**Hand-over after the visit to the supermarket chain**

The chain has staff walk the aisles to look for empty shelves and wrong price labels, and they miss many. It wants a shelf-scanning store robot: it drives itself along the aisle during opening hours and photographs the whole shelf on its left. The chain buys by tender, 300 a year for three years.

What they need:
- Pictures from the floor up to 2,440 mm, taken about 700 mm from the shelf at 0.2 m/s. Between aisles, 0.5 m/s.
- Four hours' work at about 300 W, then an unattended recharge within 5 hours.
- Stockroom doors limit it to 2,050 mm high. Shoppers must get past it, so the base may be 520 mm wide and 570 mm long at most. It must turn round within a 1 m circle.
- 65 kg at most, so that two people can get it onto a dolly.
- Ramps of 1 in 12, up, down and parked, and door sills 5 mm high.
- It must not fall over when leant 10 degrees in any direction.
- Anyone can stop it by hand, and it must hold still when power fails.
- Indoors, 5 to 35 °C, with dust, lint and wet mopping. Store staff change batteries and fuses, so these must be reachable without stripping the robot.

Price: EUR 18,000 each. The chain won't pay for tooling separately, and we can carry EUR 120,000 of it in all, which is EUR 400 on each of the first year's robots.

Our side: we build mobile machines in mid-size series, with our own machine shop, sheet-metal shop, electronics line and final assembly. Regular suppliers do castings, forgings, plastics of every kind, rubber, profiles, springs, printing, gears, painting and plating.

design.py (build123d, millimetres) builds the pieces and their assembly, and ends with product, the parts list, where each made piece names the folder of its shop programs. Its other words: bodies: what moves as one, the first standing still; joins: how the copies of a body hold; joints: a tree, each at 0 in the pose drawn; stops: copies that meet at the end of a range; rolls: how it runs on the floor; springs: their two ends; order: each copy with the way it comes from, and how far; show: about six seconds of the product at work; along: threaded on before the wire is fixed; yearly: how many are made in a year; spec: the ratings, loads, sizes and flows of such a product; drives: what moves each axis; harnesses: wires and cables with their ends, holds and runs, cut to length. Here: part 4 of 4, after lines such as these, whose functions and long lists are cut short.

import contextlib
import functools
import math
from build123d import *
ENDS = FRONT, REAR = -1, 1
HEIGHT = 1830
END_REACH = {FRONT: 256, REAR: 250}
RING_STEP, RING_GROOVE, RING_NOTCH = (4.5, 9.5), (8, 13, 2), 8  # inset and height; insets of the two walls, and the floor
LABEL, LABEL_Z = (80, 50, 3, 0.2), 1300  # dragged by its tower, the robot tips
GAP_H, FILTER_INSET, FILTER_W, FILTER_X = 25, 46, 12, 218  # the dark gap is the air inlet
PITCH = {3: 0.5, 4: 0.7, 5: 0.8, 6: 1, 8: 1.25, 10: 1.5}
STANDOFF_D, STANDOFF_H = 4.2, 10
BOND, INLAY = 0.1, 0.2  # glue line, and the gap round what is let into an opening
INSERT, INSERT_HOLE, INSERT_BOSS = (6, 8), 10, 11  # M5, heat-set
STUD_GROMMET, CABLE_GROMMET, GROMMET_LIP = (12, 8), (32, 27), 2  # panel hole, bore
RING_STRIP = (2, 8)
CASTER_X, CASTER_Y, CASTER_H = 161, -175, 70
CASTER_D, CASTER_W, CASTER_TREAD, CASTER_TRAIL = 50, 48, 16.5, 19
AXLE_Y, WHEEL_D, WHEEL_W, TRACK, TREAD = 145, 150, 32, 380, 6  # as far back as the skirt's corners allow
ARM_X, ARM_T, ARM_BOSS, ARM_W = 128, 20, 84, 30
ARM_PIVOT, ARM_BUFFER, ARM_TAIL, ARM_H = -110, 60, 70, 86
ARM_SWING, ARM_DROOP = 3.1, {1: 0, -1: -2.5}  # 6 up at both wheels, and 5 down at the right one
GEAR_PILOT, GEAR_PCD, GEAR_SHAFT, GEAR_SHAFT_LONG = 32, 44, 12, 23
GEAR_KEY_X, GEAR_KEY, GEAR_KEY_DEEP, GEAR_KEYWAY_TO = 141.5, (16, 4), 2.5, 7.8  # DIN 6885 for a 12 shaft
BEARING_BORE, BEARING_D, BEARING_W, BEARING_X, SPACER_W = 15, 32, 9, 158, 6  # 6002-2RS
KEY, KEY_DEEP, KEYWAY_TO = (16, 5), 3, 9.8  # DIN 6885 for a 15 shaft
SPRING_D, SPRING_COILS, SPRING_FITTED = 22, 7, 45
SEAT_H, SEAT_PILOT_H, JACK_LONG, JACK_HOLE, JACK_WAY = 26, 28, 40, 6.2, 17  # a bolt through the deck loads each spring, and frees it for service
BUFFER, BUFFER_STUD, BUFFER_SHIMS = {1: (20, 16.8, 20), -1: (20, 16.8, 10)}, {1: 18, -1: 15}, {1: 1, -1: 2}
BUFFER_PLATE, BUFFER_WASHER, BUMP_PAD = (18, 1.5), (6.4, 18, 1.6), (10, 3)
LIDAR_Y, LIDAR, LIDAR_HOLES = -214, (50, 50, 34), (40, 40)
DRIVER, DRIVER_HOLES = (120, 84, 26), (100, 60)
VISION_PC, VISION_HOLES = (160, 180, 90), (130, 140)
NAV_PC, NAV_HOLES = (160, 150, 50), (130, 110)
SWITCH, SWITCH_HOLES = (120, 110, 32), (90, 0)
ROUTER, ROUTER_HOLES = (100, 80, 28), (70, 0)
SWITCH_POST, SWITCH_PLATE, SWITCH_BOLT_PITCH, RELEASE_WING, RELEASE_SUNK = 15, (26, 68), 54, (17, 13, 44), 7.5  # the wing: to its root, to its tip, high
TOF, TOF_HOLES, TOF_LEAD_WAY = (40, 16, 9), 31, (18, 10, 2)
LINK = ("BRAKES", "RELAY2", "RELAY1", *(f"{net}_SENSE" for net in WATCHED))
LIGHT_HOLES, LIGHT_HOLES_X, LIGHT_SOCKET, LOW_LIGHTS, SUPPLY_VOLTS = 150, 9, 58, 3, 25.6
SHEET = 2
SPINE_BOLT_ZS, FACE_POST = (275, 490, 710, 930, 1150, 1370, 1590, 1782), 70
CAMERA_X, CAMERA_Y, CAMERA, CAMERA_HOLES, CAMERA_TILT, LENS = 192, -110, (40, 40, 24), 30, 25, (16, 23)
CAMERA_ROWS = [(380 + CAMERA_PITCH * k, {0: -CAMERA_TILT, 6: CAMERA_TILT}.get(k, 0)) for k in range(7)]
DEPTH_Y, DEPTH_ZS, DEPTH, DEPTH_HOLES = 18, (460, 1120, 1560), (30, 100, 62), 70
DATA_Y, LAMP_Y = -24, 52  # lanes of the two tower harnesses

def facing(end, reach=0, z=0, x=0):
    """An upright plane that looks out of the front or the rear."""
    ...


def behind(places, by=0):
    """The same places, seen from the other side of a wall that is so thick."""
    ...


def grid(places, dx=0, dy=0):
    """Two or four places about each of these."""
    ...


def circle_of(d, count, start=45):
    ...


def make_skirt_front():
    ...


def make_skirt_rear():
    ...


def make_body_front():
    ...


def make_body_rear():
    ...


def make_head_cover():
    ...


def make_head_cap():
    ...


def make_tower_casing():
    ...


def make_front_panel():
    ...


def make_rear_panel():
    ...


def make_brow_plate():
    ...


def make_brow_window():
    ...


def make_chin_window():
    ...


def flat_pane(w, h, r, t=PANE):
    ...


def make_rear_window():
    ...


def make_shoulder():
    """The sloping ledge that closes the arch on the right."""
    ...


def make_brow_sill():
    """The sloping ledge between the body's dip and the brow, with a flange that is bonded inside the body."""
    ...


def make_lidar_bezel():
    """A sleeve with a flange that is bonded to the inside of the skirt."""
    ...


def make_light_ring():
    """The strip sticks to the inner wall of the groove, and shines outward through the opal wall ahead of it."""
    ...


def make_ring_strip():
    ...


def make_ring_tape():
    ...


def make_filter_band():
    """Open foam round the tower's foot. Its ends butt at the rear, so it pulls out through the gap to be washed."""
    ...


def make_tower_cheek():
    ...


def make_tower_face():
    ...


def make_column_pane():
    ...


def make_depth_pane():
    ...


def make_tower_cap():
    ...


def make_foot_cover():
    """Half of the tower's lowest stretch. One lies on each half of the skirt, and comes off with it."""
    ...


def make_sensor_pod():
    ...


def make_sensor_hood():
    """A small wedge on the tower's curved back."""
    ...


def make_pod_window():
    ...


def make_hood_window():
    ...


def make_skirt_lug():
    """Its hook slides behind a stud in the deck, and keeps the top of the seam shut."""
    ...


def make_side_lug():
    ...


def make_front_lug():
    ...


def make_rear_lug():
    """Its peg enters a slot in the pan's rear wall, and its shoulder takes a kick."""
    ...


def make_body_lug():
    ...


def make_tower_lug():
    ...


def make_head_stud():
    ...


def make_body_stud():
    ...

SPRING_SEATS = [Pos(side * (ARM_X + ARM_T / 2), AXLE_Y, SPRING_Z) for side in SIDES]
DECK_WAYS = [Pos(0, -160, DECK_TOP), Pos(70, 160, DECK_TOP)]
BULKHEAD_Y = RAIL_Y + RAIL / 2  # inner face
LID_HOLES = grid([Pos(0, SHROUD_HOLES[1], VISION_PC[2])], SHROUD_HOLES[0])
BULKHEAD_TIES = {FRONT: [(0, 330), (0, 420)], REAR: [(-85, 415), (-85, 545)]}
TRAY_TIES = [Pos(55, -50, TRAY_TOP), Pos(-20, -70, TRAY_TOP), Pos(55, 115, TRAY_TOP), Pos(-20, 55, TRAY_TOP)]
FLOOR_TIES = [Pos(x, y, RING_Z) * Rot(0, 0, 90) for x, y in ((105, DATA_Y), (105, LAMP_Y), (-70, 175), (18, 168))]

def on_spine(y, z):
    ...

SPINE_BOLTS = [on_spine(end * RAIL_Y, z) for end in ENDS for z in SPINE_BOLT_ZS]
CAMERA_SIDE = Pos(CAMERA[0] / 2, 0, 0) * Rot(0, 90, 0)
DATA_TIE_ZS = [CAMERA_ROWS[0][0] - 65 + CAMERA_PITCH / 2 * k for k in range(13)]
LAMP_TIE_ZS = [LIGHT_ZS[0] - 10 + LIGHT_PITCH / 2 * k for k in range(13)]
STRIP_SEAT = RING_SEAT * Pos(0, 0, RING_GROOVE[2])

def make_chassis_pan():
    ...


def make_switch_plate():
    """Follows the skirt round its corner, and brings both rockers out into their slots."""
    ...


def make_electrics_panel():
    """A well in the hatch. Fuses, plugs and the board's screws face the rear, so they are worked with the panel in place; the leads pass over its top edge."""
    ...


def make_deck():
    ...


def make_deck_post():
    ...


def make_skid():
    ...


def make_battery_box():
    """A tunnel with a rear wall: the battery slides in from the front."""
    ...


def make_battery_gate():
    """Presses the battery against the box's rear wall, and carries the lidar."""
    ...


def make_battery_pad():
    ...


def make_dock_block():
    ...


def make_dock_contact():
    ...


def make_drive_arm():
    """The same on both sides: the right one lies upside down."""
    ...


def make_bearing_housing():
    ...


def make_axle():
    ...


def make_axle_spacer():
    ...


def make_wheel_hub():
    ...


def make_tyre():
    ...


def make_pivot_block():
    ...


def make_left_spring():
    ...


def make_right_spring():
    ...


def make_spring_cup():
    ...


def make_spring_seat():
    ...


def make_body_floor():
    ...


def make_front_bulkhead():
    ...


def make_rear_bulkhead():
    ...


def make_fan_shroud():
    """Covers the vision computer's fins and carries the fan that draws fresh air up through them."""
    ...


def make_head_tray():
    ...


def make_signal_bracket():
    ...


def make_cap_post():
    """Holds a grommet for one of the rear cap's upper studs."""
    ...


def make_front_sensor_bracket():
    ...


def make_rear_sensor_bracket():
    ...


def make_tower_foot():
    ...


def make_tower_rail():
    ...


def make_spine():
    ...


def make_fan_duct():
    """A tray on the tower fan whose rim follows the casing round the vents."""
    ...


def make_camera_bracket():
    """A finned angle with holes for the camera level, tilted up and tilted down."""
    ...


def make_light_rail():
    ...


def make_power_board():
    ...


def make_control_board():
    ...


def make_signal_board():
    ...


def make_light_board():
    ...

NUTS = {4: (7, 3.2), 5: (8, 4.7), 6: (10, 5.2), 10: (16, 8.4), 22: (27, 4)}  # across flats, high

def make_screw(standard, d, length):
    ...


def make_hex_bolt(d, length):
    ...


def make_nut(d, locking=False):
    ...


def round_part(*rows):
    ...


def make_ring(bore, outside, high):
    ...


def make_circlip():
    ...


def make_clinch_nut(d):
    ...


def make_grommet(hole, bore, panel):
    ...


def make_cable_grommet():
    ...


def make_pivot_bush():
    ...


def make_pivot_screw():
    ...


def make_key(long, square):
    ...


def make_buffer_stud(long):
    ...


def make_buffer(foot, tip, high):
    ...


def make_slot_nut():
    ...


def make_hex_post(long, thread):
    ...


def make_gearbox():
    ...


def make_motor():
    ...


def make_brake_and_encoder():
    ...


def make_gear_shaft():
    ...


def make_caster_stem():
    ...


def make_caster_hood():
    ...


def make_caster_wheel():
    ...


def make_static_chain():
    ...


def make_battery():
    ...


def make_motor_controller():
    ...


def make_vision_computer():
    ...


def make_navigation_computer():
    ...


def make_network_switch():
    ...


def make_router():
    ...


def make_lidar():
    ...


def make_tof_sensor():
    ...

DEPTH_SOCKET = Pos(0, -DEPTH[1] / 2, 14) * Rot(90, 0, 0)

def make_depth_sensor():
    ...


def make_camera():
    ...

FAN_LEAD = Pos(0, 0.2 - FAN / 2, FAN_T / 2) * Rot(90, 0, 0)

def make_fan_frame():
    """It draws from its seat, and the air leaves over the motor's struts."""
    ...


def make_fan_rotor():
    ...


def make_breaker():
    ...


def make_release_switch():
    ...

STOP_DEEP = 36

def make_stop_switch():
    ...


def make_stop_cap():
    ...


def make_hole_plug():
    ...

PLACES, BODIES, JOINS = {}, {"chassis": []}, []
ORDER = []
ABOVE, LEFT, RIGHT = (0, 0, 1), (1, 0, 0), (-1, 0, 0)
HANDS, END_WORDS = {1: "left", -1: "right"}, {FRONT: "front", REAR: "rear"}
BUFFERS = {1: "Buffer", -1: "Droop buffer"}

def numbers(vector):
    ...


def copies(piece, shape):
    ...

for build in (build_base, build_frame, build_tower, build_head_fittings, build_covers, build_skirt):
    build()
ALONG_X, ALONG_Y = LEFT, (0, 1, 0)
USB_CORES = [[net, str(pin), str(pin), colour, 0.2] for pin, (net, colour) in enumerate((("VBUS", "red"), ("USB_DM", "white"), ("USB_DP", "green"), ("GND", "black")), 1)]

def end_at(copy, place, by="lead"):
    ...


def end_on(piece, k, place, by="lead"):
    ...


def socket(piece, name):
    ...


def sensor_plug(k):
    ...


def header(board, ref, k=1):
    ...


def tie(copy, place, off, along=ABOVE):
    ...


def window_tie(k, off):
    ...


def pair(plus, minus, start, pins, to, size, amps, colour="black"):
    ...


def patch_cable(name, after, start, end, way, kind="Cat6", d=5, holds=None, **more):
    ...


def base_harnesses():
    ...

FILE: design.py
def body_harnesses():
    after = "@ring"
    x, y, _ = DECK_WAYS[1].position
    yield {"name": "Riser", "after": after,
           "ends": {"power": header("Power", "J3"), "relays": header("Power", "J5"), "drives": socket("Motor controller", "can"), "control": header("Control", "J1"), "bus": header("Control", "J7"),
                    "link": header("Power", "J10"), "watch": header("Control", "J9"), "stop": {**end_on("Stop switch", 1, *behind([Pos()], STOP_DEEP), "JST XH 4"), "keyed": "by the yellow sleeve of its branch"}},
           "holds": {"under": {"at": [x, y, 202], "along": ABOVE}, "floor": tie("Body floor-1", FLOOR_TIES[3], 5.6, ALONG_X)},
           "runs": [["power", 100, "under"], ["link", 75, "under"], ["relays", 85, "under"], {"via": ["drives", 130, "under"], "cover": "twisted"},
                    {"via": ["under", 100, [x - 5, y, 240], [x - 25, y + 5, 255], "floor"], "cover": "braid"},
                    ["floor", 90, "control"], ["floor", 120, "watch"], {"via": ["floor", 105, "bus"], "cover": "twisted"}, {"via": ["floor", 215, [-55, 185, 290], [-20, 170, 340], "stop"], "cover": "yellow sleeve"}],
           "wires": [*([net, f"power.{pin}", f"control.{pin}", f"AWG16 {colour}", 4.3] for pin, net, colour in ((1, "GND", "black"), (2, "GND", "black"), (3, "+24V", "red"), (4, "+24V", "red"))),
                     *([net, f"relays.{pin}", f"stop.{pin}", f"AWG24 {colour}", 0.65] for pin, net, colour in ((1, "COIL2", "violet"), (2, "COIL1", "grey"), (3, "STOP", "orange"), (4, "STOP", "orange"))),
                     *([net, f"drives.{pin}", f"bus.{pin}", f"AWG24 {colour}", 0.05] for pin, net, colour in ((1, "CANH", "yellow"), (2, "CANL", "green"), (3, "GND", "black"))),
                     *([net, f"link.{pin}", f"watch.{pin}", "AWG24 white", 0.6 if net == "BRAKES" else 0.04] for pin, net in enumerate(LINK, 1)),
                     ["AUX", "drives.4", f"watch.{len(LINK) + 1}", "AWG24 red", 0.15]]}
    yield {"name": "Vision feed", "after": after, "ends": {"board": header("Control", "J2"), "computer": socket("Vision computer", "power")}, "holds": {"window": window_tie(2, 3)},
           "runs": [{"via": ["board", 95, "window", 240, [85, 95, 380], [60, -25, 378], "computer"], "cover": "braid"}], "wires": pair("VISION", "GND", "board", (1, 2), "computer", "AWG18", 4.7)}
    yield {"name": "Body feed", "after": after,
           "ends": {"board": header("Control", "J3"), "computer": socket("Navigation computer", "power"), "switch": socket("Network switch", "power"), "fan": end_on("Fan frame", 1, Rot(0, 0, -90) * FAN_LEAD)},
           "holds": {"window": window_tie(1, 2.6), "first": {"at": [55, 76, 322], "along": ALONG_X}, "fork": {"at": [15, 30, 415], "along": ABOVE}},
           "runs": [{"via": ["board", 160, [-20, 172, 345], "window", 85, [82, 95, 322], "first"], "cover": "braid"}, ["first", 55, "computer"], {"via": ["first", 135, [18, 40, 345], "fork"], "cover": "braid"},
                    ["fork", 85, "switch"], ["fork", 160, [8, -30, 476], "fan"]],
           "wires": [*pair("NAV", "GND", "board", (1, 4), "computer", "AWG22", 1.4), *pair("AUX", "GND", "board", (2, 5), "switch", "AWG24", 0.3), *pair("+12V", "FAN_BODY", "board", (3, 6), "fan", "AWG24", 0.2, "blue")]}
    yield {"name": "Rear lights", "after": after,
           "ends": {"board": header("Control", "J6"), "signal": header("Signal", "J1"), "ring": end_at("Ring strip-1", STRIP_SEAT * facing(FRONT, RING_GROOVE[1] - BOND - END_REACH[REAR], RING_STRIP[1] / 2).location)},
           "holds": {"floor": tie("Body floor-1", FLOOR_TIES[2], 1.6, ALONG_X)},
           "runs": [["board", 170, [-60, 150, 415], "signal"], ["board", 170, [-120, 165, 310], "floor", 110, "ring"]],
           "wires": [*pair("AUX", "SIGNAL_REAR>SIGNAL", "board", (1, 2), "signal", "AWG24", 0.04, "green"), *pair("+12V", "RING", "board", (3, 4), "ring", "AWG24", 0.6, "green")]}
    yield patch_cable("Control USB", after, header("Control", "J8"), socket("Navigation computer", "usb"), [325, [-30, 175, 395], [60, 165, 380], [90, 118, 350]], "USB cable", 3.5, cores=USB_CORES)
    yield patch_cable("Navigation LAN", after, socket("Navigation computer", "lan"), socket("Network switch", "lan0"), [185, [62, 88, 410]])
    yield patch_cable("Vision LAN", after, socket("Vision computer", "lan"), socket("Network switch", "lan1"), [225, [50, 10, 455]])
    ties = {f"tie{k}": tie("Front bulkhead-1", facing(FRONT, BULKHEAD_Y + SHEET, z, x).location, 2.8) for k, (x, z) in enumerate(BULKHEAD_TIES[FRONT])}
    yield patch_cable("Lidar", after, socket("Lidar", "lan"), socket("Network switch", "lan2"),
                      [380, [-100, -205, 95], [-50, -175, 150], [0, -160, 212], [0, -156, 245], "tie0", 91, "tie1", 390, [25, -130, 475], [62, -106, 497], [80, 10, 500]], holds=ties, amps=0.2)


def head_harnesses():
    after = "@front signal"
    ties = {f"tie{k}": tie("Rear bulkhead-1", facing(REAR, BULKHEAD_Y + SHEET, z, x).location, 2) for k, (x, z) in enumerate(BULKHEAD_TIES[REAR])}
    yield {"name": "Head", "after": after, "ends": {"board": header("Control", "J4"), "router": socket("Router", "power"), "signal": header("Signal", "J1", 2)},
           "holds": {**ties, "fork": {"at": [-85, 118, 580], "along": ABOVE}, **{f"tray{k}": tie("Head tray-1", TRAY_TIES[k], 1.6, ALONG_Y) for k in (1, 3)}},
           "runs": [["board", 70, "tie0", 131, "tie1", 38, "fork"], ["fork", 60, "router"], ["fork", 115, [-50, 105, 600], "tray3", 126, "tray1", 225, [-22, -151, 675], [-8, -185, 715], "signal"]],
           "wires": [*pair("AUX", "GND", "board", (1, 3), "router", "AWG24", 0.25), *pair("AUX", "SIGNAL_FRONT>SIGNAL", "board", (2, 4), "signal", "AWG24", 0.04, "green")]}
    yield patch_cable("Router LAN", after, socket("Router", "lan"), socket("Network switch", "lan3"), [185, [34, 36, 580], [40, 65, 540]])
    for word, k, place, way in (("front", 4, TRAY_TIES[0], [270, [-5, -150, 680], [30, -110, 660], "tray", 300, [60, 10, 570], [66, 40, 440]]), ("rear", 5, TRAY_TIES[2], [320, [20, 100, 750], [50, 150, 630], "tray", 270, [62, 55, 565], [55, 60, 440]])):
        # Slack enough to lift the cover and pull the sensor's plug
        yield patch_cable(f"{word} sensor", after, sensor_plug(k), socket("Navigation computer", f"tof{k - 1}"), way, "USB cable", 3.5, {"tray": tie("Head tray-1", place, 2, ALONG_Y)}, cores=USB_CORES)


def trunk(heights):
    return [[f"tie{k}", high - low + 1, f"tie{k + 1}"] for k, (low, high) in enumerate(zip(heights, heights[1:]))]


def tower_harnesses():
    # They are tied to the spine while its back is still open
    after, top = f"Face post-{len(SPINE_BOLTS)}", len(CAMERA_ROWS) - 1
    coax = [*((f"camera{k}", end_on("Camera", k + 1, CAMERA_SIDE, "SMA"), 2 * k) for k in range(top + 1)),
            *((f"depth{k}", end_on("Depth sensor", k + 1, DEPTH_SOCKET, "SMA"), sum(at < z - DEPTH[1] for at in DATA_TIE_ZS) - 1) for k, z in enumerate(DEPTH_ZS))]
    pods = ([220, [180, -35, 1710], [183, -90, 1758]], [245, [182, 5, 1695], [183, 90, 1755]], [180, [180, -18, 1675], [150, -12, 1686], [110, 0, 1658]])
    coax_tails, usb_tails = (110, 120, 120, 130, 130, 140, 145, 150, 160, 170), (140, 145, 150)
    yield {"name": "Tower data", "after": after,
           "ends": {**{name: end for name, end, _ in coax}, **{f"coax{k}": socket("Vision computer", f"coax{k}") for k in range(len(coax))},
                    **{f"pod{k}": sensor_plug(k + 1) for k in range(len(pods))}, **{f"usb{k}": socket("Navigation computer", f"tof{k}") for k in range(len(pods))}},
           "holds": {"floor": tie("Body floor-1", FLOOR_TIES[0], 7, ALONG_X), **{f"tie{k}": tie("Spine-1", on_spine(DATA_Y, z), 8.5 - 0.2 * k) for k, z in enumerate(DATA_TIE_ZS)}},
           "runs": [*([f"coax{k}", length, "floor"] for k, length in enumerate(coax_tails)), *([f"usb{k}", length, "floor"] for k, length in enumerate(usb_tails)), ["floor", 118, [150, DATA_Y, 262], [174, DATA_Y, 290], "tie0"],
                    *trunk(DATA_TIE_ZS), *([f"tie{k}", 100, name] for name, _, k in coax), *([f"tie{2 * top}", *way, f"pod{k}"] for k, way in enumerate(pods))],
           "cables": [*({"kind": "coax", "d": 2.8, "from": name, "to": f"coax{k}", "amps": 0.25} for k, (name, *_) in enumerate(coax)),
                      *({"kind": "USB cable", "d": 3.5, "from": f"pod{k}", "to": f"usb{k}", "cores": USB_CORES} for k in range(len(pods)))]}
    yield {"name": "Lights", "after": after,
           "ends": {"board": header("Control", "J5"), "fan": end_on("Fan frame", 2, FAN_LEAD), **{f"light{k}": header("Light", "J1", k + 1) for k in range(top + 1)}},
           "holds": {"window": window_tie(0, 4), "floor": tie("Body floor-1", FLOOR_TIES[1], 4, ALONG_X), **{f"tie{k}": tie("Spine-1", on_spine(LAMP_Y, z), 4 - 0.15 * k) for k, z in enumerate(LAMP_TIE_ZS)}},
           "runs": [{"via": ["board", 85, "window", 160, [80, 98, 292], [52, 66, 268], "floor", 135, [155, LAMP_Y, 272], "tie0"], "cover": "braid"}, *trunk(LAMP_TIE_ZS),
                    *([f"tie{2 * k}", 120, f"light{k}"] for k in range(top + 1)), [f"tie{2 * top}", 135, [170, 20, 1665], "fan"]],
           "wires": [*(wire for k in range(top + 1) for wire in pair("LIGHTS", f"LAMP_{'LOW' if k < LOW_LIGHTS else 'HIGH'}>LAMP", "board", (2 * k + 1, 2 * k + 2), f"light{k}", "AWG24", 0.25, "white")),
                     *pair("+12V", "FAN_TOWER", "board", (15, 16), "fan", "AWG24", 0.2, "blue")]}


HARNESSES = [*base_harnesses(), *body_harnesses(), *tower_harnesses(), *head_harnesses()]


# ---------------------------------------------------------------- The product


def made(folder, material, finish):
    return {"folder": folder, "material": material, "finish": finish}


def unit(name, material, finish, grams, **more):
    return {"bought": name, "material": material, "finish": finish, "grams": grams, **more}


def tapped(places, d, deep, pitch=None):
    return [{"male": False, "d": d, "pitch": pitch or PITCH[d], "from": numbers(p.position), "to": numbers((p * Pos(0, 0, -deep)).position)} for p in places]


def back_holes(pitches, d=4):
    return tapped(behind(grid([Pos()], *pitches)), d, 8 if d > 3 else 6)


def stud(d, start, end, pitch=None):
    return {"male": True, "d": d, "pitch": pitch or PITCH[d], "from": [0, 0, start], "to": [0, 0, end]}


WHITE, BLUE, OPAL = "#ecebe8 plastic", "#0c4cb4 plastic", "#cfd0e6 plastic"
INFRARED = "acrylic", "black plastic"  # the infrared-passing grade, PLEXIGLAS GS 9C20: black to the eye, 90% clear from 850 nm
GEARMOTOR = "brushless planetary gear motor 57 mm, 24 V 100 W, 40:1, 8 N m, with 0.15 N m spring brake and encoder"  # the brakes give 160 N: over three times a ramp's pull, and too little to lift the casters
CASTER = "institutional twin-wheel castor 50, ball race, 70 high, M10 x 15, 40 kg"
RUBBER_FOOT, LOW_RUBBER_FOOT = "rubber foot with stud 20 x 20, M6 x 18, 16 kg", "rubber foot with stud 20 x 10, M6 x 15, 17 kg"
AXIAL_FAN = "axial fan 80 x 80 x 25, 12 V 2.4 W, 64 m3/h"
STOP_BUTTON = "latching stop button 22 mm, 2 NC, 24 V 2 A, with socket"
NUMBERED = list(enumerate(HANDS.items(), 1))

if __name__ == "__main__":
    assembly = Compound(children=[
        *copies("Chassis pan", make_chassis_pan()),  # Chassis pan
        *copies("Deck", make_deck()),  # Deck
        *copies("Deck post", make_deck_post()),  # Deck post
        *copies("Skid", make_skid()),  # Skid
        *copies("Battery box", make_battery_box()),  # Battery box
        *copies("Battery gate", make_battery_gate()),  # Battery gate
        *copies("Electrics panel", make_electrics_panel()),  # Electrics panel
        *copies("Switch plate", make_switch_plate()),  # Switch plate
        *copies("Battery pad", make_battery_pad()),  # Battery pad
        *copies("Dock block", make_dock_block()),  # Dock block
        *copies("Dock contact", make_dock_contact()),  # Dock contact
        *copies("Pivot block", make_pivot_block()),  # Pivot block
        *copies("Drive arm", make_drive_arm()),  # Drive arm
        *copies("Bearing housing", make_bearing_housing()),  # Bearing housing
        *copies("Axle", make_axle()),  # Axle
        *copies("Axle spacer", make_axle_spacer()),  # Axle spacer
        *copies("Wheel hub", make_wheel_hub()),  # Wheel hub
        *copies("Tyre", make_tyre()),  # Tyre
        *copies("Left spring", make_left_spring()),  # Left spring
        *copies("Right spring", make_right_spring()),  # Right spring
        *copies("Spring cup", make_spring_cup()),  # Spring cup
        *copies("Spring seat", make_spring_seat()),  # Spring seat
        *copies("Tower foot", make_tower_foot()),  # Tower foot
        *copies("Tower rail", make_tower_rail()),  # Tower rail
        *copies("Filter band", make_filter_band()),  # Filter band
        *copies("Body floor", make_body_floor()),  # Body floor
        *copies("Front bulkhead", make_front_bulkhead()),  # Front bulkhead
        *copies("Rear bulkhead", make_rear_bulkhead()),  # Rear bulkhead
        *copies("Fan shroud", make_fan_shroud()),  # Fan shroud
        *copies("Head tray", make_head_tray()),  # Head tray
        *copies("Signal bracket", make_signal_bracket()),  # Signal bracket
        *copies("Cap post", make_cap_post()),  # Cap post
        *copies("Front sensor bracket", make_front_sensor_bracket()),  # Front sensor bracket
        *copies("Rear sensor bracket", make_rear_sensor_bracket()),  # Rear sensor bracket
        *copies("Spine", make_spine()),  # Spine
        *copies("Fan duct", make_fan_duct()),  # Fan duct
        *copies("Camera bracket", make_camera_bracket()),  # Camera bracket
        *copies("Light rail", make_light_rail()),  # Light rail
        *copies("Power board", make_power_board()),  # Power board
        *copies("Control board", make_control_board()),  # Control board
        *copies("Signal board", make_signal_board()),  # Signal board
        *copies("Light board", make_light_board()),  # Light board
        *copies("Skirt front", make_skirt_front()),  # Skirt front
        *copies("Skirt rear", make_skirt_rear()),  # Skirt rear
        *copies("Skirt lug", make_skirt_lug()),  # Skirt lug
        *copies("Side lug", make_side_lug()),  # Side lug
        *copies("Front lug", make_front_lug()),  # Front lug
        *copies("Rear lug", make_rear_lug()),  # Rear lug
        *copies("Lidar bezel", make_lidar_bezel()),  # Lidar bezel
        *copies("Foot cover", make_foot_cover()),  # Foot cover
        *copies("Light ring", make_light_ring()),  # Light ring
        *copies("Body front", make_body_front()),  # Body front
        *copies("Body rear", make_body_rear()),  # Body rear
        *copies("Body lug", make_body_lug()),  # Body lug
        *copies("Body stud", make_body_stud()),  # Body stud
        *copies("Brow sill", make_brow_sill()),  # Brow sill
        *copies("Rear panel", make_rear_panel()),  # Rear panel
        *copies("Head cover", make_head_cover()),  # Head cover
        *copies("Head cap", make_head_cap()),  # Head cap
        *copies("Head stud", make_head_stud()),  # Head stud
        *copies("Front panel", make_front_panel()),  # Front panel
        *copies("Shoulder", make_shoulder()),  # Shoulder
        *copies("Brow plate", make_brow_plate()),  # Brow plate
        *copies("Brow window", make_brow_window()),  # Brow window
        *copies("Chin window", make_chin_window()),  # Chin window
        *copies("Rear window", make_rear_window()),  # Rear window
        *copies("Tower casing", make_tower_casing()),  # Tower casing
        *copies("Tower cheek", make_tower_cheek()),  # Tower cheek
        *copies("Tower lug", make_tower_lug()),  # Tower lug
        *copies("Tower cap", make_tower_cap()),  # Tower cap
        *copies("Tower face", make_tower_face()),  # Tower face
        *copies("Column pane", make_column_pane()),  # Column pane
        *copies("Depth pane", make_depth_pane()),  # Depth pane
        *copies("Sensor pod", make_sensor_pod()),  # Sensor pod
        *copies("Pod window", make_pod_window()),  # Pod window
        *copies("Sensor hood", make_sensor_hood()),  # Sensor hood
        *copies("Hood window", make_hood_window()),  # Hood window
        *copies("Gearbox", make_gearbox()),  # Gearbox
        *copies("Motor", make_motor()),  # Motor
        *copies("Brake and encoder", make_brake_and_encoder()),  # Brake and encoder
        *copies("Gear shaft", make_gear_shaft()),  # Gear shaft
        *copies("Bearing outer ring", make_ring(21, BEARING_D, BEARING_W)),  # Bearing outer ring
        *copies("Bearing inner ring", make_ring(BEARING_BORE, 20.9, BEARING_W)),  # Bearing inner ring
        *copies("Circlip", make_circlip()),  # Circlip
        *copies("Wheel key", make_key(*KEY)),  # Wheel key
        *copies("Gearbox key", make_key(*GEAR_KEY)),  # Gearbox key
        *copies("Wheel washer", make_ring(5.3, 25, 1.5)),  # Wheel washer
        *copies("Pivot bush", make_pivot_bush()),  # Pivot bush
        *copies("Pivot screw", make_pivot_screw()),  # Pivot screw
        *copies("Buffer", make_buffer(*BUFFER[1])),  # Buffer
        *copies("Buffer stud", make_buffer_stud(BUFFER_STUD[1])),  # Buffer stud
        *copies("Droop buffer", make_buffer(*BUFFER[-1])),  # Droop buffer
        *copies("Droop buffer stud", make_buffer_stud(BUFFER_STUD[-1])),  # Droop buffer stud
        *copies("Buffer washer", make_ring(*BUFFER_WASHER)),  # Buffer washer
        *copies("Bump pad", round_part((0, -BUMP_PAD[1]), (BUMP_PAD[0], -BUMP_PAD[1]), (BUMP_PAD[0], 0), (0, 0))),  # Bump pad
        *copies("Caster stem", make_caster_stem()),  # Caster stem
        *copies("Caster hood", make_caster_hood()),  # Caster hood
        *copies("Caster wheel", make_caster_wheel()),  # Caster wheel
        *copies("Static chain", make_static_chain()),  # Static chain
        *copies("Battery", make_battery()),  # Battery
        *copies("Breaker", make_breaker()),  # Breaker
        *copies("Release switch", make_release_switch()),  # Release switch
        *copies("Motor controller", make_motor_controller()),  # Motor controller
        *copies("Lidar", make_lidar()),  # Lidar
        *copies("Vision computer", make_vision_computer()),  # Vision computer
        *copies("Navigation computer", make_navigation_computer()),  # Navigation computer
        *copies("Network switch", make_network_switch()),  # Network switch
        *copies("Router", make_router()),  # Router
        *copies("Camera", make_camera()),  # Camera
        *copies("Depth sensor", make_depth_sensor()),  # Depth sensor
        *copies("Time-of-flight sensor", make_tof_sensor()),  # Time-of-flight sensor
        *copies("Fan frame", make_fan_frame()),  # Fan frame
        *copies("Fan rotor", make_fan_rotor()),  # Fan rotor
        *copies("Ring strip", make_ring_strip()),  # Ring strip
        *copies("Ring tape", make_ring_tape()),  # Ring tape
        *copies("Stop switch", make_stop_switch()),  # Stop switch
        *copies("Stop cap", make_stop_cap()),  # Stop cap
        *copies("Stop nut", make_nut(22)),  # Stop nut
        *copies("Hole plug", make_hole_plug()),  # Hole plug
        *copies("Tower label", flat_pane(*LABEL)),  # Tower label
        *copies("Cable grommet", make_cable_grommet()),  # Cable grommet
        *copies("Stud grommet", make_grommet(*STUD_GROMMET, SHEET)),  # Stud grommet
        *copies("Slot nut", make_slot_nut()),  # Slot nut
        *copies("Face post", make_hex_post(FACE_POST, 12)),  # Face post
        *copies("Switch post", make_hex_post(SWITCH_POST, 8)),  # Switch post
        *copies("Floor spacer", make_ring(5.3, 10, GAP_H)),  # Floor spacer
        *copies("Dowel", round_part((0, 0), (5, 0), (6, 1), (6, 15), (5, 16), (0, 16))),  # Dowel
        *copies("Clinch standoff", make_ring(3, STANDOFF_D, STANDOFF_H)),  # Clinch standoff
        *copies("Clinch stud", round_part((0, 0), (5, 0), (5, 11.4), (3.8, 12), (0, 12))),  # Clinch stud
        *copies("Clinch nut M4", make_clinch_nut(4)),  # Clinch nut M4
        *copies("Clinch nut M5", make_clinch_nut(5)),  # Clinch nut M5
        *copies("Clinch nut M6", make_clinch_nut(6)),  # Clinch nut M6
        *copies("Nut M5", make_nut(5)),  # Nut M5
        *copies("Lock nut M4", make_nut(4, locking=True)),  # Lock nut M4
        *copies("Lock nut M5", make_nut(5, locking=True)),  # Lock nut M5
        *copies("Lock nut M6", make_nut(6, locking=True)),  # Lock nut M6
        *copies("Lock nut M10", make_nut(10, locking=True)),  # Lock nut M10
        *copies("Button screw M3x6", make_screw("ISO7380", 3, 6)),  # Button screw M3x6
        *copies("Button screw M3x8", make_screw("ISO7380", 3, 8)),  # Button screw M3x8
        *copies("Button screw M4x8", make_screw("ISO7380", 4, 8)),  # Button screw M4x8
        *copies("Button screw M4x12", make_screw("ISO7380", 4, 12)),  # Button screw M4x12
        *copies("Button screw M4x20", make_screw("ISO7380", 4, 20)),  # Button screw M4x20
        *copies("Button screw M5x8", make_screw("ISO7380", 5, 8)),  # Button screw M5x8
        *copies("Button screw M5x12", make_screw("ISO7380", 5, 12)),  # Button screw M5x12
        *copies("Button screw M6x16", make_screw("ISO7380", 6, 16)),  # Button screw M6x16
        *copies("Cap screw M5x16", make_screw("ISO4762", 5, 16)),  # Cap screw M5x16
        *copies("Cap screw M5x40", make_screw("ISO4762", 5, 40)),  # Cap screw M5x40
        *copies("Cap screw M6x20", make_screw("ISO4762", 6, 20)),  # Cap screw M6x20
        *copies("Cap screw M8x30", make_screw("ISO4762", 8, 30)),  # Cap screw M8x30
        *copies("Jack bolt", make_hex_bolt(6, JACK_LONG)),  # Jack bolt
        *copies("Skirt bolt", make_hex_bolt(5, 10)),  # Skirt bolt
        *copies("Insert", round_part((5, -INSERT[1]), (INSERT[0], -INSERT[1]), (INSERT[0], 0), (5, 0))),  # Insert
        *copies("Tapping screw", make_screw("TAPPING", 3.9, 13)),  # Tapping screw
    ])

product = {
    "name": "Shelf-scanning store robot",
    "yearly": 300,
    "pieces": {
        "Chassis pan": made("chassis_pan", "mild steel S235", "black paint"),
        "Deck": made("deck", "aluminium 5052-H32", "dark grey paint"),
        "Deck post": made("deck_post", "aluminium 6061-T6", "aluminium"),
        "Skid": made("skid", "acetal (POM)", "black plastic"),
        "Battery box": made("battery_box", "steel DC01", "black paint"),
        "Battery gate": made("battery_gate", "aluminium 5052-H32", "black paint"),
        "Electrics panel": made("electrics_panel", "aluminium 5052-H32", "aluminium"),
        "Switch plate": made("switch_plate", "aluminium 5052-H32", "black paint"),
        "Battery pad": made("battery_pad", "foam", "black rubber"),
        "Dock block": made("dock_block", "PA12", "black plastic"),
        "Dock contact": made("dock_contact", "brass C360", "nickel"),
        "Pivot block": made("pivot_block", "aluminium 6061-T6", "aluminium"),
        "Drive arm": made("drive_arm", "aluminium 6061-T6", "aluminium"),
        "Bearing housing": made("bearing_housing", "aluminium 6061-T6", "aluminium"),
        "Axle": made("axle", "steel C45", "blackened steel"),
        "Axle spacer": made("axle_spacer", "stainless steel 303", "stainless steel"),
        "Wheel hub": made("wheel_hub", "aluminium 6061-T6", "aluminium"),
        "Tyre": made("tyre", "TPU", "dark grey rubber"),
        "Left spring": made("left_spring", "spring steel", "blackened steel"),
        "Right spring": made("right_spring", "spring steel", "blackened steel"),
        "Spring cup": made("spring_cup", "acetal (POM)", "black plastic"),
        "Spring seat": made("spring_seat", "aluminium 6061-T6", "aluminium"),
        "Tower foot": made("tower_foot", "aluminium 6061-T6", "aluminium"),
        "Tower rail": made("tower_rail", "aluminium 6063-T6", "aluminium"),
        "Filter band": made("filter_band", "foam", "black rubber"),  # open-cell filter foam
        "Body floor": made("body_floor", "aluminium 5052-H32", "black paint"),
        "Front bulkhead": made("front_bulkhead", "aluminium 5052-H32", "aluminium"),
        "Rear bulkhead": made("rear_bulkhead", "aluminium 5052-H32", "aluminium"),
        "Fan shroud": made("fan_shroud", "aluminium 5052-H32", "aluminium"),
        "Head tray": made("head_tray", "aluminium 5052-H32", "black paint"),
        "Signal bracket": made("signal_bracket", "aluminium 5052-H32", "black anodised aluminium"),
        "Cap post": made("cap_post", "aluminium 5052-H32", "aluminium"),
        "Front sensor bracket": made("front_sensor_bracket", "aluminium 5052-H32", "black anodised aluminium"),
        "Rear sensor bracket": made("rear_sensor_bracket", "aluminium 5052-H32", "black anodised aluminium"),
        "Spine": made("spine", "aluminium 5052-H32", "black paint"),
        "Fan duct": made("fan_duct", "aluminium 5052-H32", "black anodised aluminium"),
        "Camera bracket": made("camera_bracket", "aluminium 6063-T6", "black anodised aluminium"),
        "Light rail": made("light_rail", "aluminium 6063-T6", "black anodised aluminium"),
        "Power board": made("power_board", "FR4", "green plastic"),
        "Control board": made("control_board", "FR4", "green plastic"),
        "Signal board": made("signal_board", "FR4", "white plastic"),
        "Light board": made("light_board", "FR4", "white plastic"),
        "Skirt front": made("skirt_front", "ABS V0", BLUE),
        "Skirt rear": made("skirt_rear", "ABS V0", BLUE),
        "Skirt lug": made("skirt_lug", "ABS V0", "light grey plastic"),
        "Side lug": made("side_lug", "ABS V0", "light grey plastic"),
        "Front lug": made("front_lug", "ABS V0", "light grey plastic"),
        "Rear lug": made("rear_lug", "ABS V0", "light grey plastic"),
        "Lidar bezel": made("lidar_bezel", "PA12", "black plastic"),
        "Foot cover": made("foot_cover", "ABS V0", WHITE),
        "Light ring": made("light_ring", "acrylic", "#19f07d plastic"),  # opal, and green only when lit
        "Body front": made("body_front", "ABS V0", WHITE),
        "Body rear": made("body_rear", "ABS V0", WHITE),
        "Body lug": made("body_lug", "ABS V0", "light grey plastic"),
        "Body stud": made("body_stud", "ABS V0", "light grey plastic"),
        "Brow sill": made("brow_sill", "PA12", WHITE),
        "Rear panel": made("rear_panel", "PC", OPAL),
        "Head cover": made("head_cover", "ABS V0", WHITE),
        "Head cap": made("head_cap", "ABS V0", WHITE),
        "Head stud": made("head_stud", "ABS V0", "light grey plastic"),
        "Front panel": made("front_panel", "PC", OPAL),
        "Shoulder": made("shoulder", "PA12", WHITE),
        "Brow plate": made("brow_plate", "ABS V0", WHITE),
        "Brow window": made("brow_window", *INFRARED),
        "Chin window": made("chin_window", *INFRARED),
        "Rear window": made("rear_window", *INFRARED),
        "Tower casing": made("tower_casing", "ABS V0", WHITE),
        "Tower cheek": made("tower_cheek", "ABS V0", WHITE),
        "Tower lug": made("tower_lug", "ABS V0", "light grey plastic"),
        "Tower cap": made("tower_cap", "ABS V0", WHITE),
        "Tower face": made("tower_face", "ABS V0", WHITE),
        "Column pane": made("column_pane", "acrylic", "clear"),
        "Depth pane": made("depth_pane", "acrylic", "clear"),
        "Sensor pod": made("sensor_pod", "ABS V0", WHITE),
        "Pod window": made("pod_window", *INFRARED),
        "Sensor hood": made("sensor_hood", "PA12", WHITE),
        "Hood window": made("hood_window", *INFRARED),
        "Gearbox": unit(GEARMOTOR, "steel", "steel", 720, threads=tapped(circle_of(GEAR_PCD, 4), 5, 10)),
        "Motor": unit(GEARMOTOR, "steel", "black paint", 520),
        "Brake and encoder": unit(GEARMOTOR, "steel", "dark grey plastic", 240),
        "Gear shaft": unit(GEARMOTOR, "steel C45", "steel", 30),
        "Bearing outer ring": {"bought": "BEARING 6002"},
        "Bearing inner ring": {"bought": "BEARING 6002"},
        "Circlip": unit("bore circlip DIN 472 32 x 1.2", "spring steel", "blackened steel", 2, flexible=True),
        "Wheel key": unit("parallel key DIN6885 A 5 x 5 x 16", "steel C45", "steel", 3),
        "Gearbox key": unit("parallel key DIN6885 A 4 x 4 x 16", "steel C45", "steel", 2),
        "Wheel washer": unit("penny washer M5, 25 x 1.5", "mild steel", "zinc steel", 5.5),
        "Pivot bush": unit("flanged plain bush 10 x 12 x 7, flange 18, plastic", "filled PA6 with solid lubricant", "dark grey plastic", 0.6),
        "Pivot screw": unit("shoulder screw 10 x 30, M8, ISO 7379, 12.9", "alloy steel", "blackened steel", 33, threads=[stud(8, 0, -13)]),
        "Buffer": unit(RUBBER_FOOT, "rubber", "black rubber", 5.9),
        "Buffer stud": unit(RUBBER_FOOT, "zinc steel", "zinc steel", 6.4, threads=[stud(6, 0, BUFFER_STUD[1])]),
        "Droop buffer": unit(LOW_RUBBER_FOOT, "rubber", "black rubber", 3),
        "Droop buffer stud": unit(LOW_RUBBER_FOOT, "zinc steel", "zinc steel", 5.8, threads=[stud(6, 0, BUFFER_STUD[-1])]),
        "Buffer washer": unit("large washer ISO7093 M6, 18 x 1.6", "mild steel", "zinc steel", 2.8),
        "Bump pad": {"bought": "FOOT 10x3"},
        "Caster stem": unit(CASTER, "zinc steel", "zinc steel", 50, threads=[stud(10, 0, 15)]),
        "Caster hood": unit(CASTER, "zinc", "steel", 70),
        "Caster wheel": unit(CASTER, "PA6", "black plastic", 25),
        "Static chain": unit("static discharge ball chain with M5 eyelet", "stainless steel", "stainless steel", 3),
        "Battery": unit("LiFePO4 battery 25.6 V 50 Ah with BMS protection, thermistor, 30 A fuse and charge gauge on CAN", "ABS", "black plastic", 11500),
        "Breaker": unit("rocker circuit breaker switch 25 A 50 V DC, snap-in", "PA6", "black plastic", 18),
        "Release switch": unit("momentary rocker switch 21 x 15, spring return, 1 NO, 6 A 30 V DC, snap-in", "PA6", "black plastic", 4.3),
        "Motor controller": unit("two-channel brushless motor controller 24 V 2 x 8 A with two CAN sockets and a separate logic supply, input 12 to 48 V", "aluminium", "black paint", 330, threads=back_holes(DRIVER_HOLES)),
        "Lidar": unit("planar lidar 10 m, power over Ethernet 24 V 4 W, with M12 socket, input 10 to 30 V", "aluminium", "black plastic", 130, threads=back_holes(LIDAR_HOLES, 3)),
        "Vision computer": unit("GPU vision computer 24 V 120 W with ten coax camera inputs, input 9 to 36 V", "aluminium", "dark grey paint", 2400, threads=[*back_holes(VISION_HOLES), *tapped(LID_HOLES, 4, 8)]),
        "Navigation computer": unit("fanless navigation computer 24 V 35 W, input 9 to 36 V", "aluminium", "dark grey paint", 1100, threads=back_holes(NAV_HOLES)),
        "Network switch": unit("four-port Ethernet switch 24 V 4 W with one powered port, input 9 to 36 V", "steel", "blue paint", 320, threads=back_holes(SWITCH_HOLES)),
        "Router": unit("wireless LAN and cellular router 24 V 6 W with aerials, input 9 to 36 V", "aluminium", "black paint", 260, threads=back_holes(ROUTER_HOLES)),
        "Camera": unit("12 MP coax camera module 1.5 W with M12 lens, 45 degrees upright view", "aluminium", "black paint", 65, threads=tapped(grid([CAMERA_SIDE], 0, CAMERA_HOLES), 3, 6)),
        "Depth sensor": unit("stereo depth sensor 3 W, coax", "aluminium", "black paint", 170, threads=back_holes((0, DEPTH_HOLES))),
        "Time-of-flight sensor": unit("time-of-flight sensor USB 5 V 1 W", "aluminium", "black plastic", 14, threads=back_holes((TOF_HOLES,), 3)),
        "Fan frame": unit(AXIAL_FAN, "PBT", "black plastic", 44),
        "Fan rotor": unit(AXIAL_FAN, "PBT", "dark grey plastic", 30),
        "Ring strip": unit("green LED strip 12 V 7 W, 8 wide, self-adhesive", "PET", "white plastic", 30),
        "Ring tape": unit("double-sided acrylic foam tape 9 x 1", "foam", "black rubber", 9),
        "Stop switch": unit(STOP_BUTTON, "aluminium", "black plastic", 24, threads=[stud(22, 0, -14, 1)]),
        "Stop cap": unit(STOP_BUTTON, "stainless steel", "stainless steel", 6),
        "Stop nut": unit("panel nut M22 x 1", "brass", "nickel", 8, threads=tapped([Pos(0, 0, NUTS[22][1])], 22, NUTS[22][1], 1)),
        "Hole plug": unit("hole plug 20 mm, domed head 24, panel 0.8 to 3.2", "PA6", "#ecebe8 plastic", 1.5),
        "Tower label": unit("self-adhesive printed label 80 x 50, 'Do not push or pull the tower'", "PET", "#ffcc00 plastic", 1.1),

        "Cable grommet": unit("snap-in grommet 32 x 27, for a 5 panel", "PA6", "black plastic", 2.5),
        "Stud grommet": unit("rubber grommet for a 12 mm hole, 12 x 8, 2 mm panel", "rubber", "black rubber", 0.9, flexible=True),
        "Slot nut": unit("T-slot nut for profile, slot 8, M5, drop-in with ball, steel", "mild steel", "zinc steel", 14.3, threads=tapped([Pos(0, 0, 1.2)], 5, 7.6)),
        "Face post": unit("male-female hexagon standoff M5 x 70 + 12, 8 across flats", "aluminium", "aluminium", 11, threads=[stud(5, 0, -12), *tapped([Pos(0, 0, FACE_POST)], 5, 10)]),
        "Switch post": unit("male-female hexagon standoff M5 x 15 + 8, 8 across flats, brass", "brass", "nickel", 7, threads=[stud(5, 0, -8), *tapped([Pos(0, 0, SWITCH_POST)], 5, 10)]),
        "Floor spacer": unit("aluminium round spacer M5 x 25, plain, outside 10", "aluminium", "aluminium", 3.8),
        "Dowel": {"bought": "ISO2338 6x16"},
        "Clinch standoff": {"bought": "STANDOFF M3x10"},
        "Clinch stud": {"bought": "STUD M5x12"},
        "Clinch nut M4": {"bought": "CLINCH M4"},
        "Clinch nut M5": {"bought": "CLINCH M5"},
        "Clinch nut M6": {"bought": "CLINCH M6"},
        "Nut M5": {"bought": "ISO4032 M5"},
        "Lock nut M4": {"bought": "ISO10511 M4"},
        "Lock nut M5": {"bought": "ISO7040 M5"},
        "Lock nut M6": {"bought": "ISO7040 M6"},
        "Lock nut M10": {"bought": "ISO7040 M10"},
        "Button screw M3x6": {"bought": "ISO7380 M3x6"},
        "Button screw M3x8": {"bought": "ISO7380 M3x8"},
        "Button screw M4x8": {"bought": "ISO7380 M4x8"},
        "Button screw M4x12": {"bought": "ISO7380 M4x12"},
        "Button screw M4x20": {"bought": "ISO7380 M4x20"},
        "Button screw M5x8": {"bought": "ISO7380 M5x8"},
        "Button screw M5x12": {"bought": "ISO7380 M5x12"},
        "Button screw M6x16": {"bought": "ISO7380 M6x16"},
        "Cap screw M5x16": {"bought": "ISO4762 M5x16"},
        "Cap screw M5x40": {"bought": "ISO4762 M5x40"},
        "Cap screw M6x20": {"bought": "ISO4762 M6x20"},
        "Cap screw M8x30": {"bought": "ISO4762 M8x30"},
        "Jack bolt": {"bought": f"ISO4017 M6x{JACK_LONG}"},
        "Skirt bolt": {"bought": "ISO4017 M5x10"},
        "Insert": {"bought": "INSERT M5x8"},
        "Tapping screw": {"bought": "TAPPING 3.9x13"},
    },
    "bodies": BODIES,
    "joins": JOINS,
    "joints": [joint for side, hand in HANDS.items() for joint in (
        # The right wheel's travel below 0 is into a hollow of the floor
        {"name": f"{hand} suspension", "type": "hinge", "on": "chassis", "moves": f"{hand} arm", "at": [side * (ARM_X + ARM_T / 2), AXLE_Y + ARM_PIVOT, WHEEL_D / 2], "axis": LEFT, "range": [ARM_DROOP[side], ARM_SWING]},
        {"name": f"{hand} drive", "type": "hinge", "on": f"{hand} arm", "moves": f"{hand} wheel", "at": [side * TRACK / 2, AXLE_Y, WHEEL_D / 2], "axis": LEFT},
        {"name": f"{hand} swivel", "type": "hinge", "on": "chassis", "moves": f"{hand} caster", "at": [side * CASTER_X, CASTER_Y, CASTER_H], "axis": ABOVE},
        {"name": f"{hand} caster roll", "type": "hinge", "on": f"{hand} caster", "moves": f"{hand} caster wheels", "at": [side * CASTER_X, CASTER_Y + CASTER_TRAIL, CASTER_D / 2], "axis": LEFT})],
    "stops": [stop for k, (side, hand) in NUMBERED for stop in (
        {"joint": f"{hand} suspension", "at": ARM_SWING, "between": [f"Spring cup-{k}", f"Bump pad-{k}"]},
        {"joint": f"{hand} suspension", "at": ARM_DROOP[side], "between": [f"Drive arm-{k}", f"{BUFFERS[side]}-1"]})],
    "springs": [{"copy": f"{hand.capitalize()} spring-1", "from": [f"{hand} arm", numbers(SPRING_SEATS[k - 1].position)], "to": ["chassis", numbers(SPRING_SEATS[k - 1].position + (0, 0, SPRING_FITTED))]} for k, (side, hand) in NUMBERED],
    "drives": [{"joint": f"{hand} drive", "by": [f"Gearbox-{k}", f"Gear shaft-{k}"], "rated": 8, "peak": 16, "speed": 384, "brake": True} for k, (side, hand) in NUMBERED],
    "rolls": {"along": [0, -1, 0], "wheels": [wheel for k, (side, hand) in NUMBERED for wheel in ([f"{hand} drive", f"Tyre-{k}"], [f"{hand} caster roll", f"Caster wheel-{2 * k - 1}", f"Caster wheel-{2 * k}"])]},
    "harnesses": HARNESSES,
    "order": ORDER,
    "show": [
        {"light": True, "seconds": 0.5},
        {"move": {"roll": 500}, "seconds": 2.5, "steady": True},
        {"move": {"roll": 560, "left suspension": 2, "right suspension": 3}, "seconds": 0.3, "steady": True},
        {"move": {"roll": 620, "left suspension": 0, "right suspension": 0}, "seconds": 0.3, "steady": True},
        {"move": {"roll": 560, "left swivel": 180, "right swivel": -180}, "seconds": 0.8},
        {"move": {"roll": 200}, "seconds": 1.8, "steady": True},
    ],
    "spec": {"size": [None, None, HEIGHT], "grams": 55000, "volts": SUPPLY_VOLTS, "watts": 300, "run_hours": 4},
}
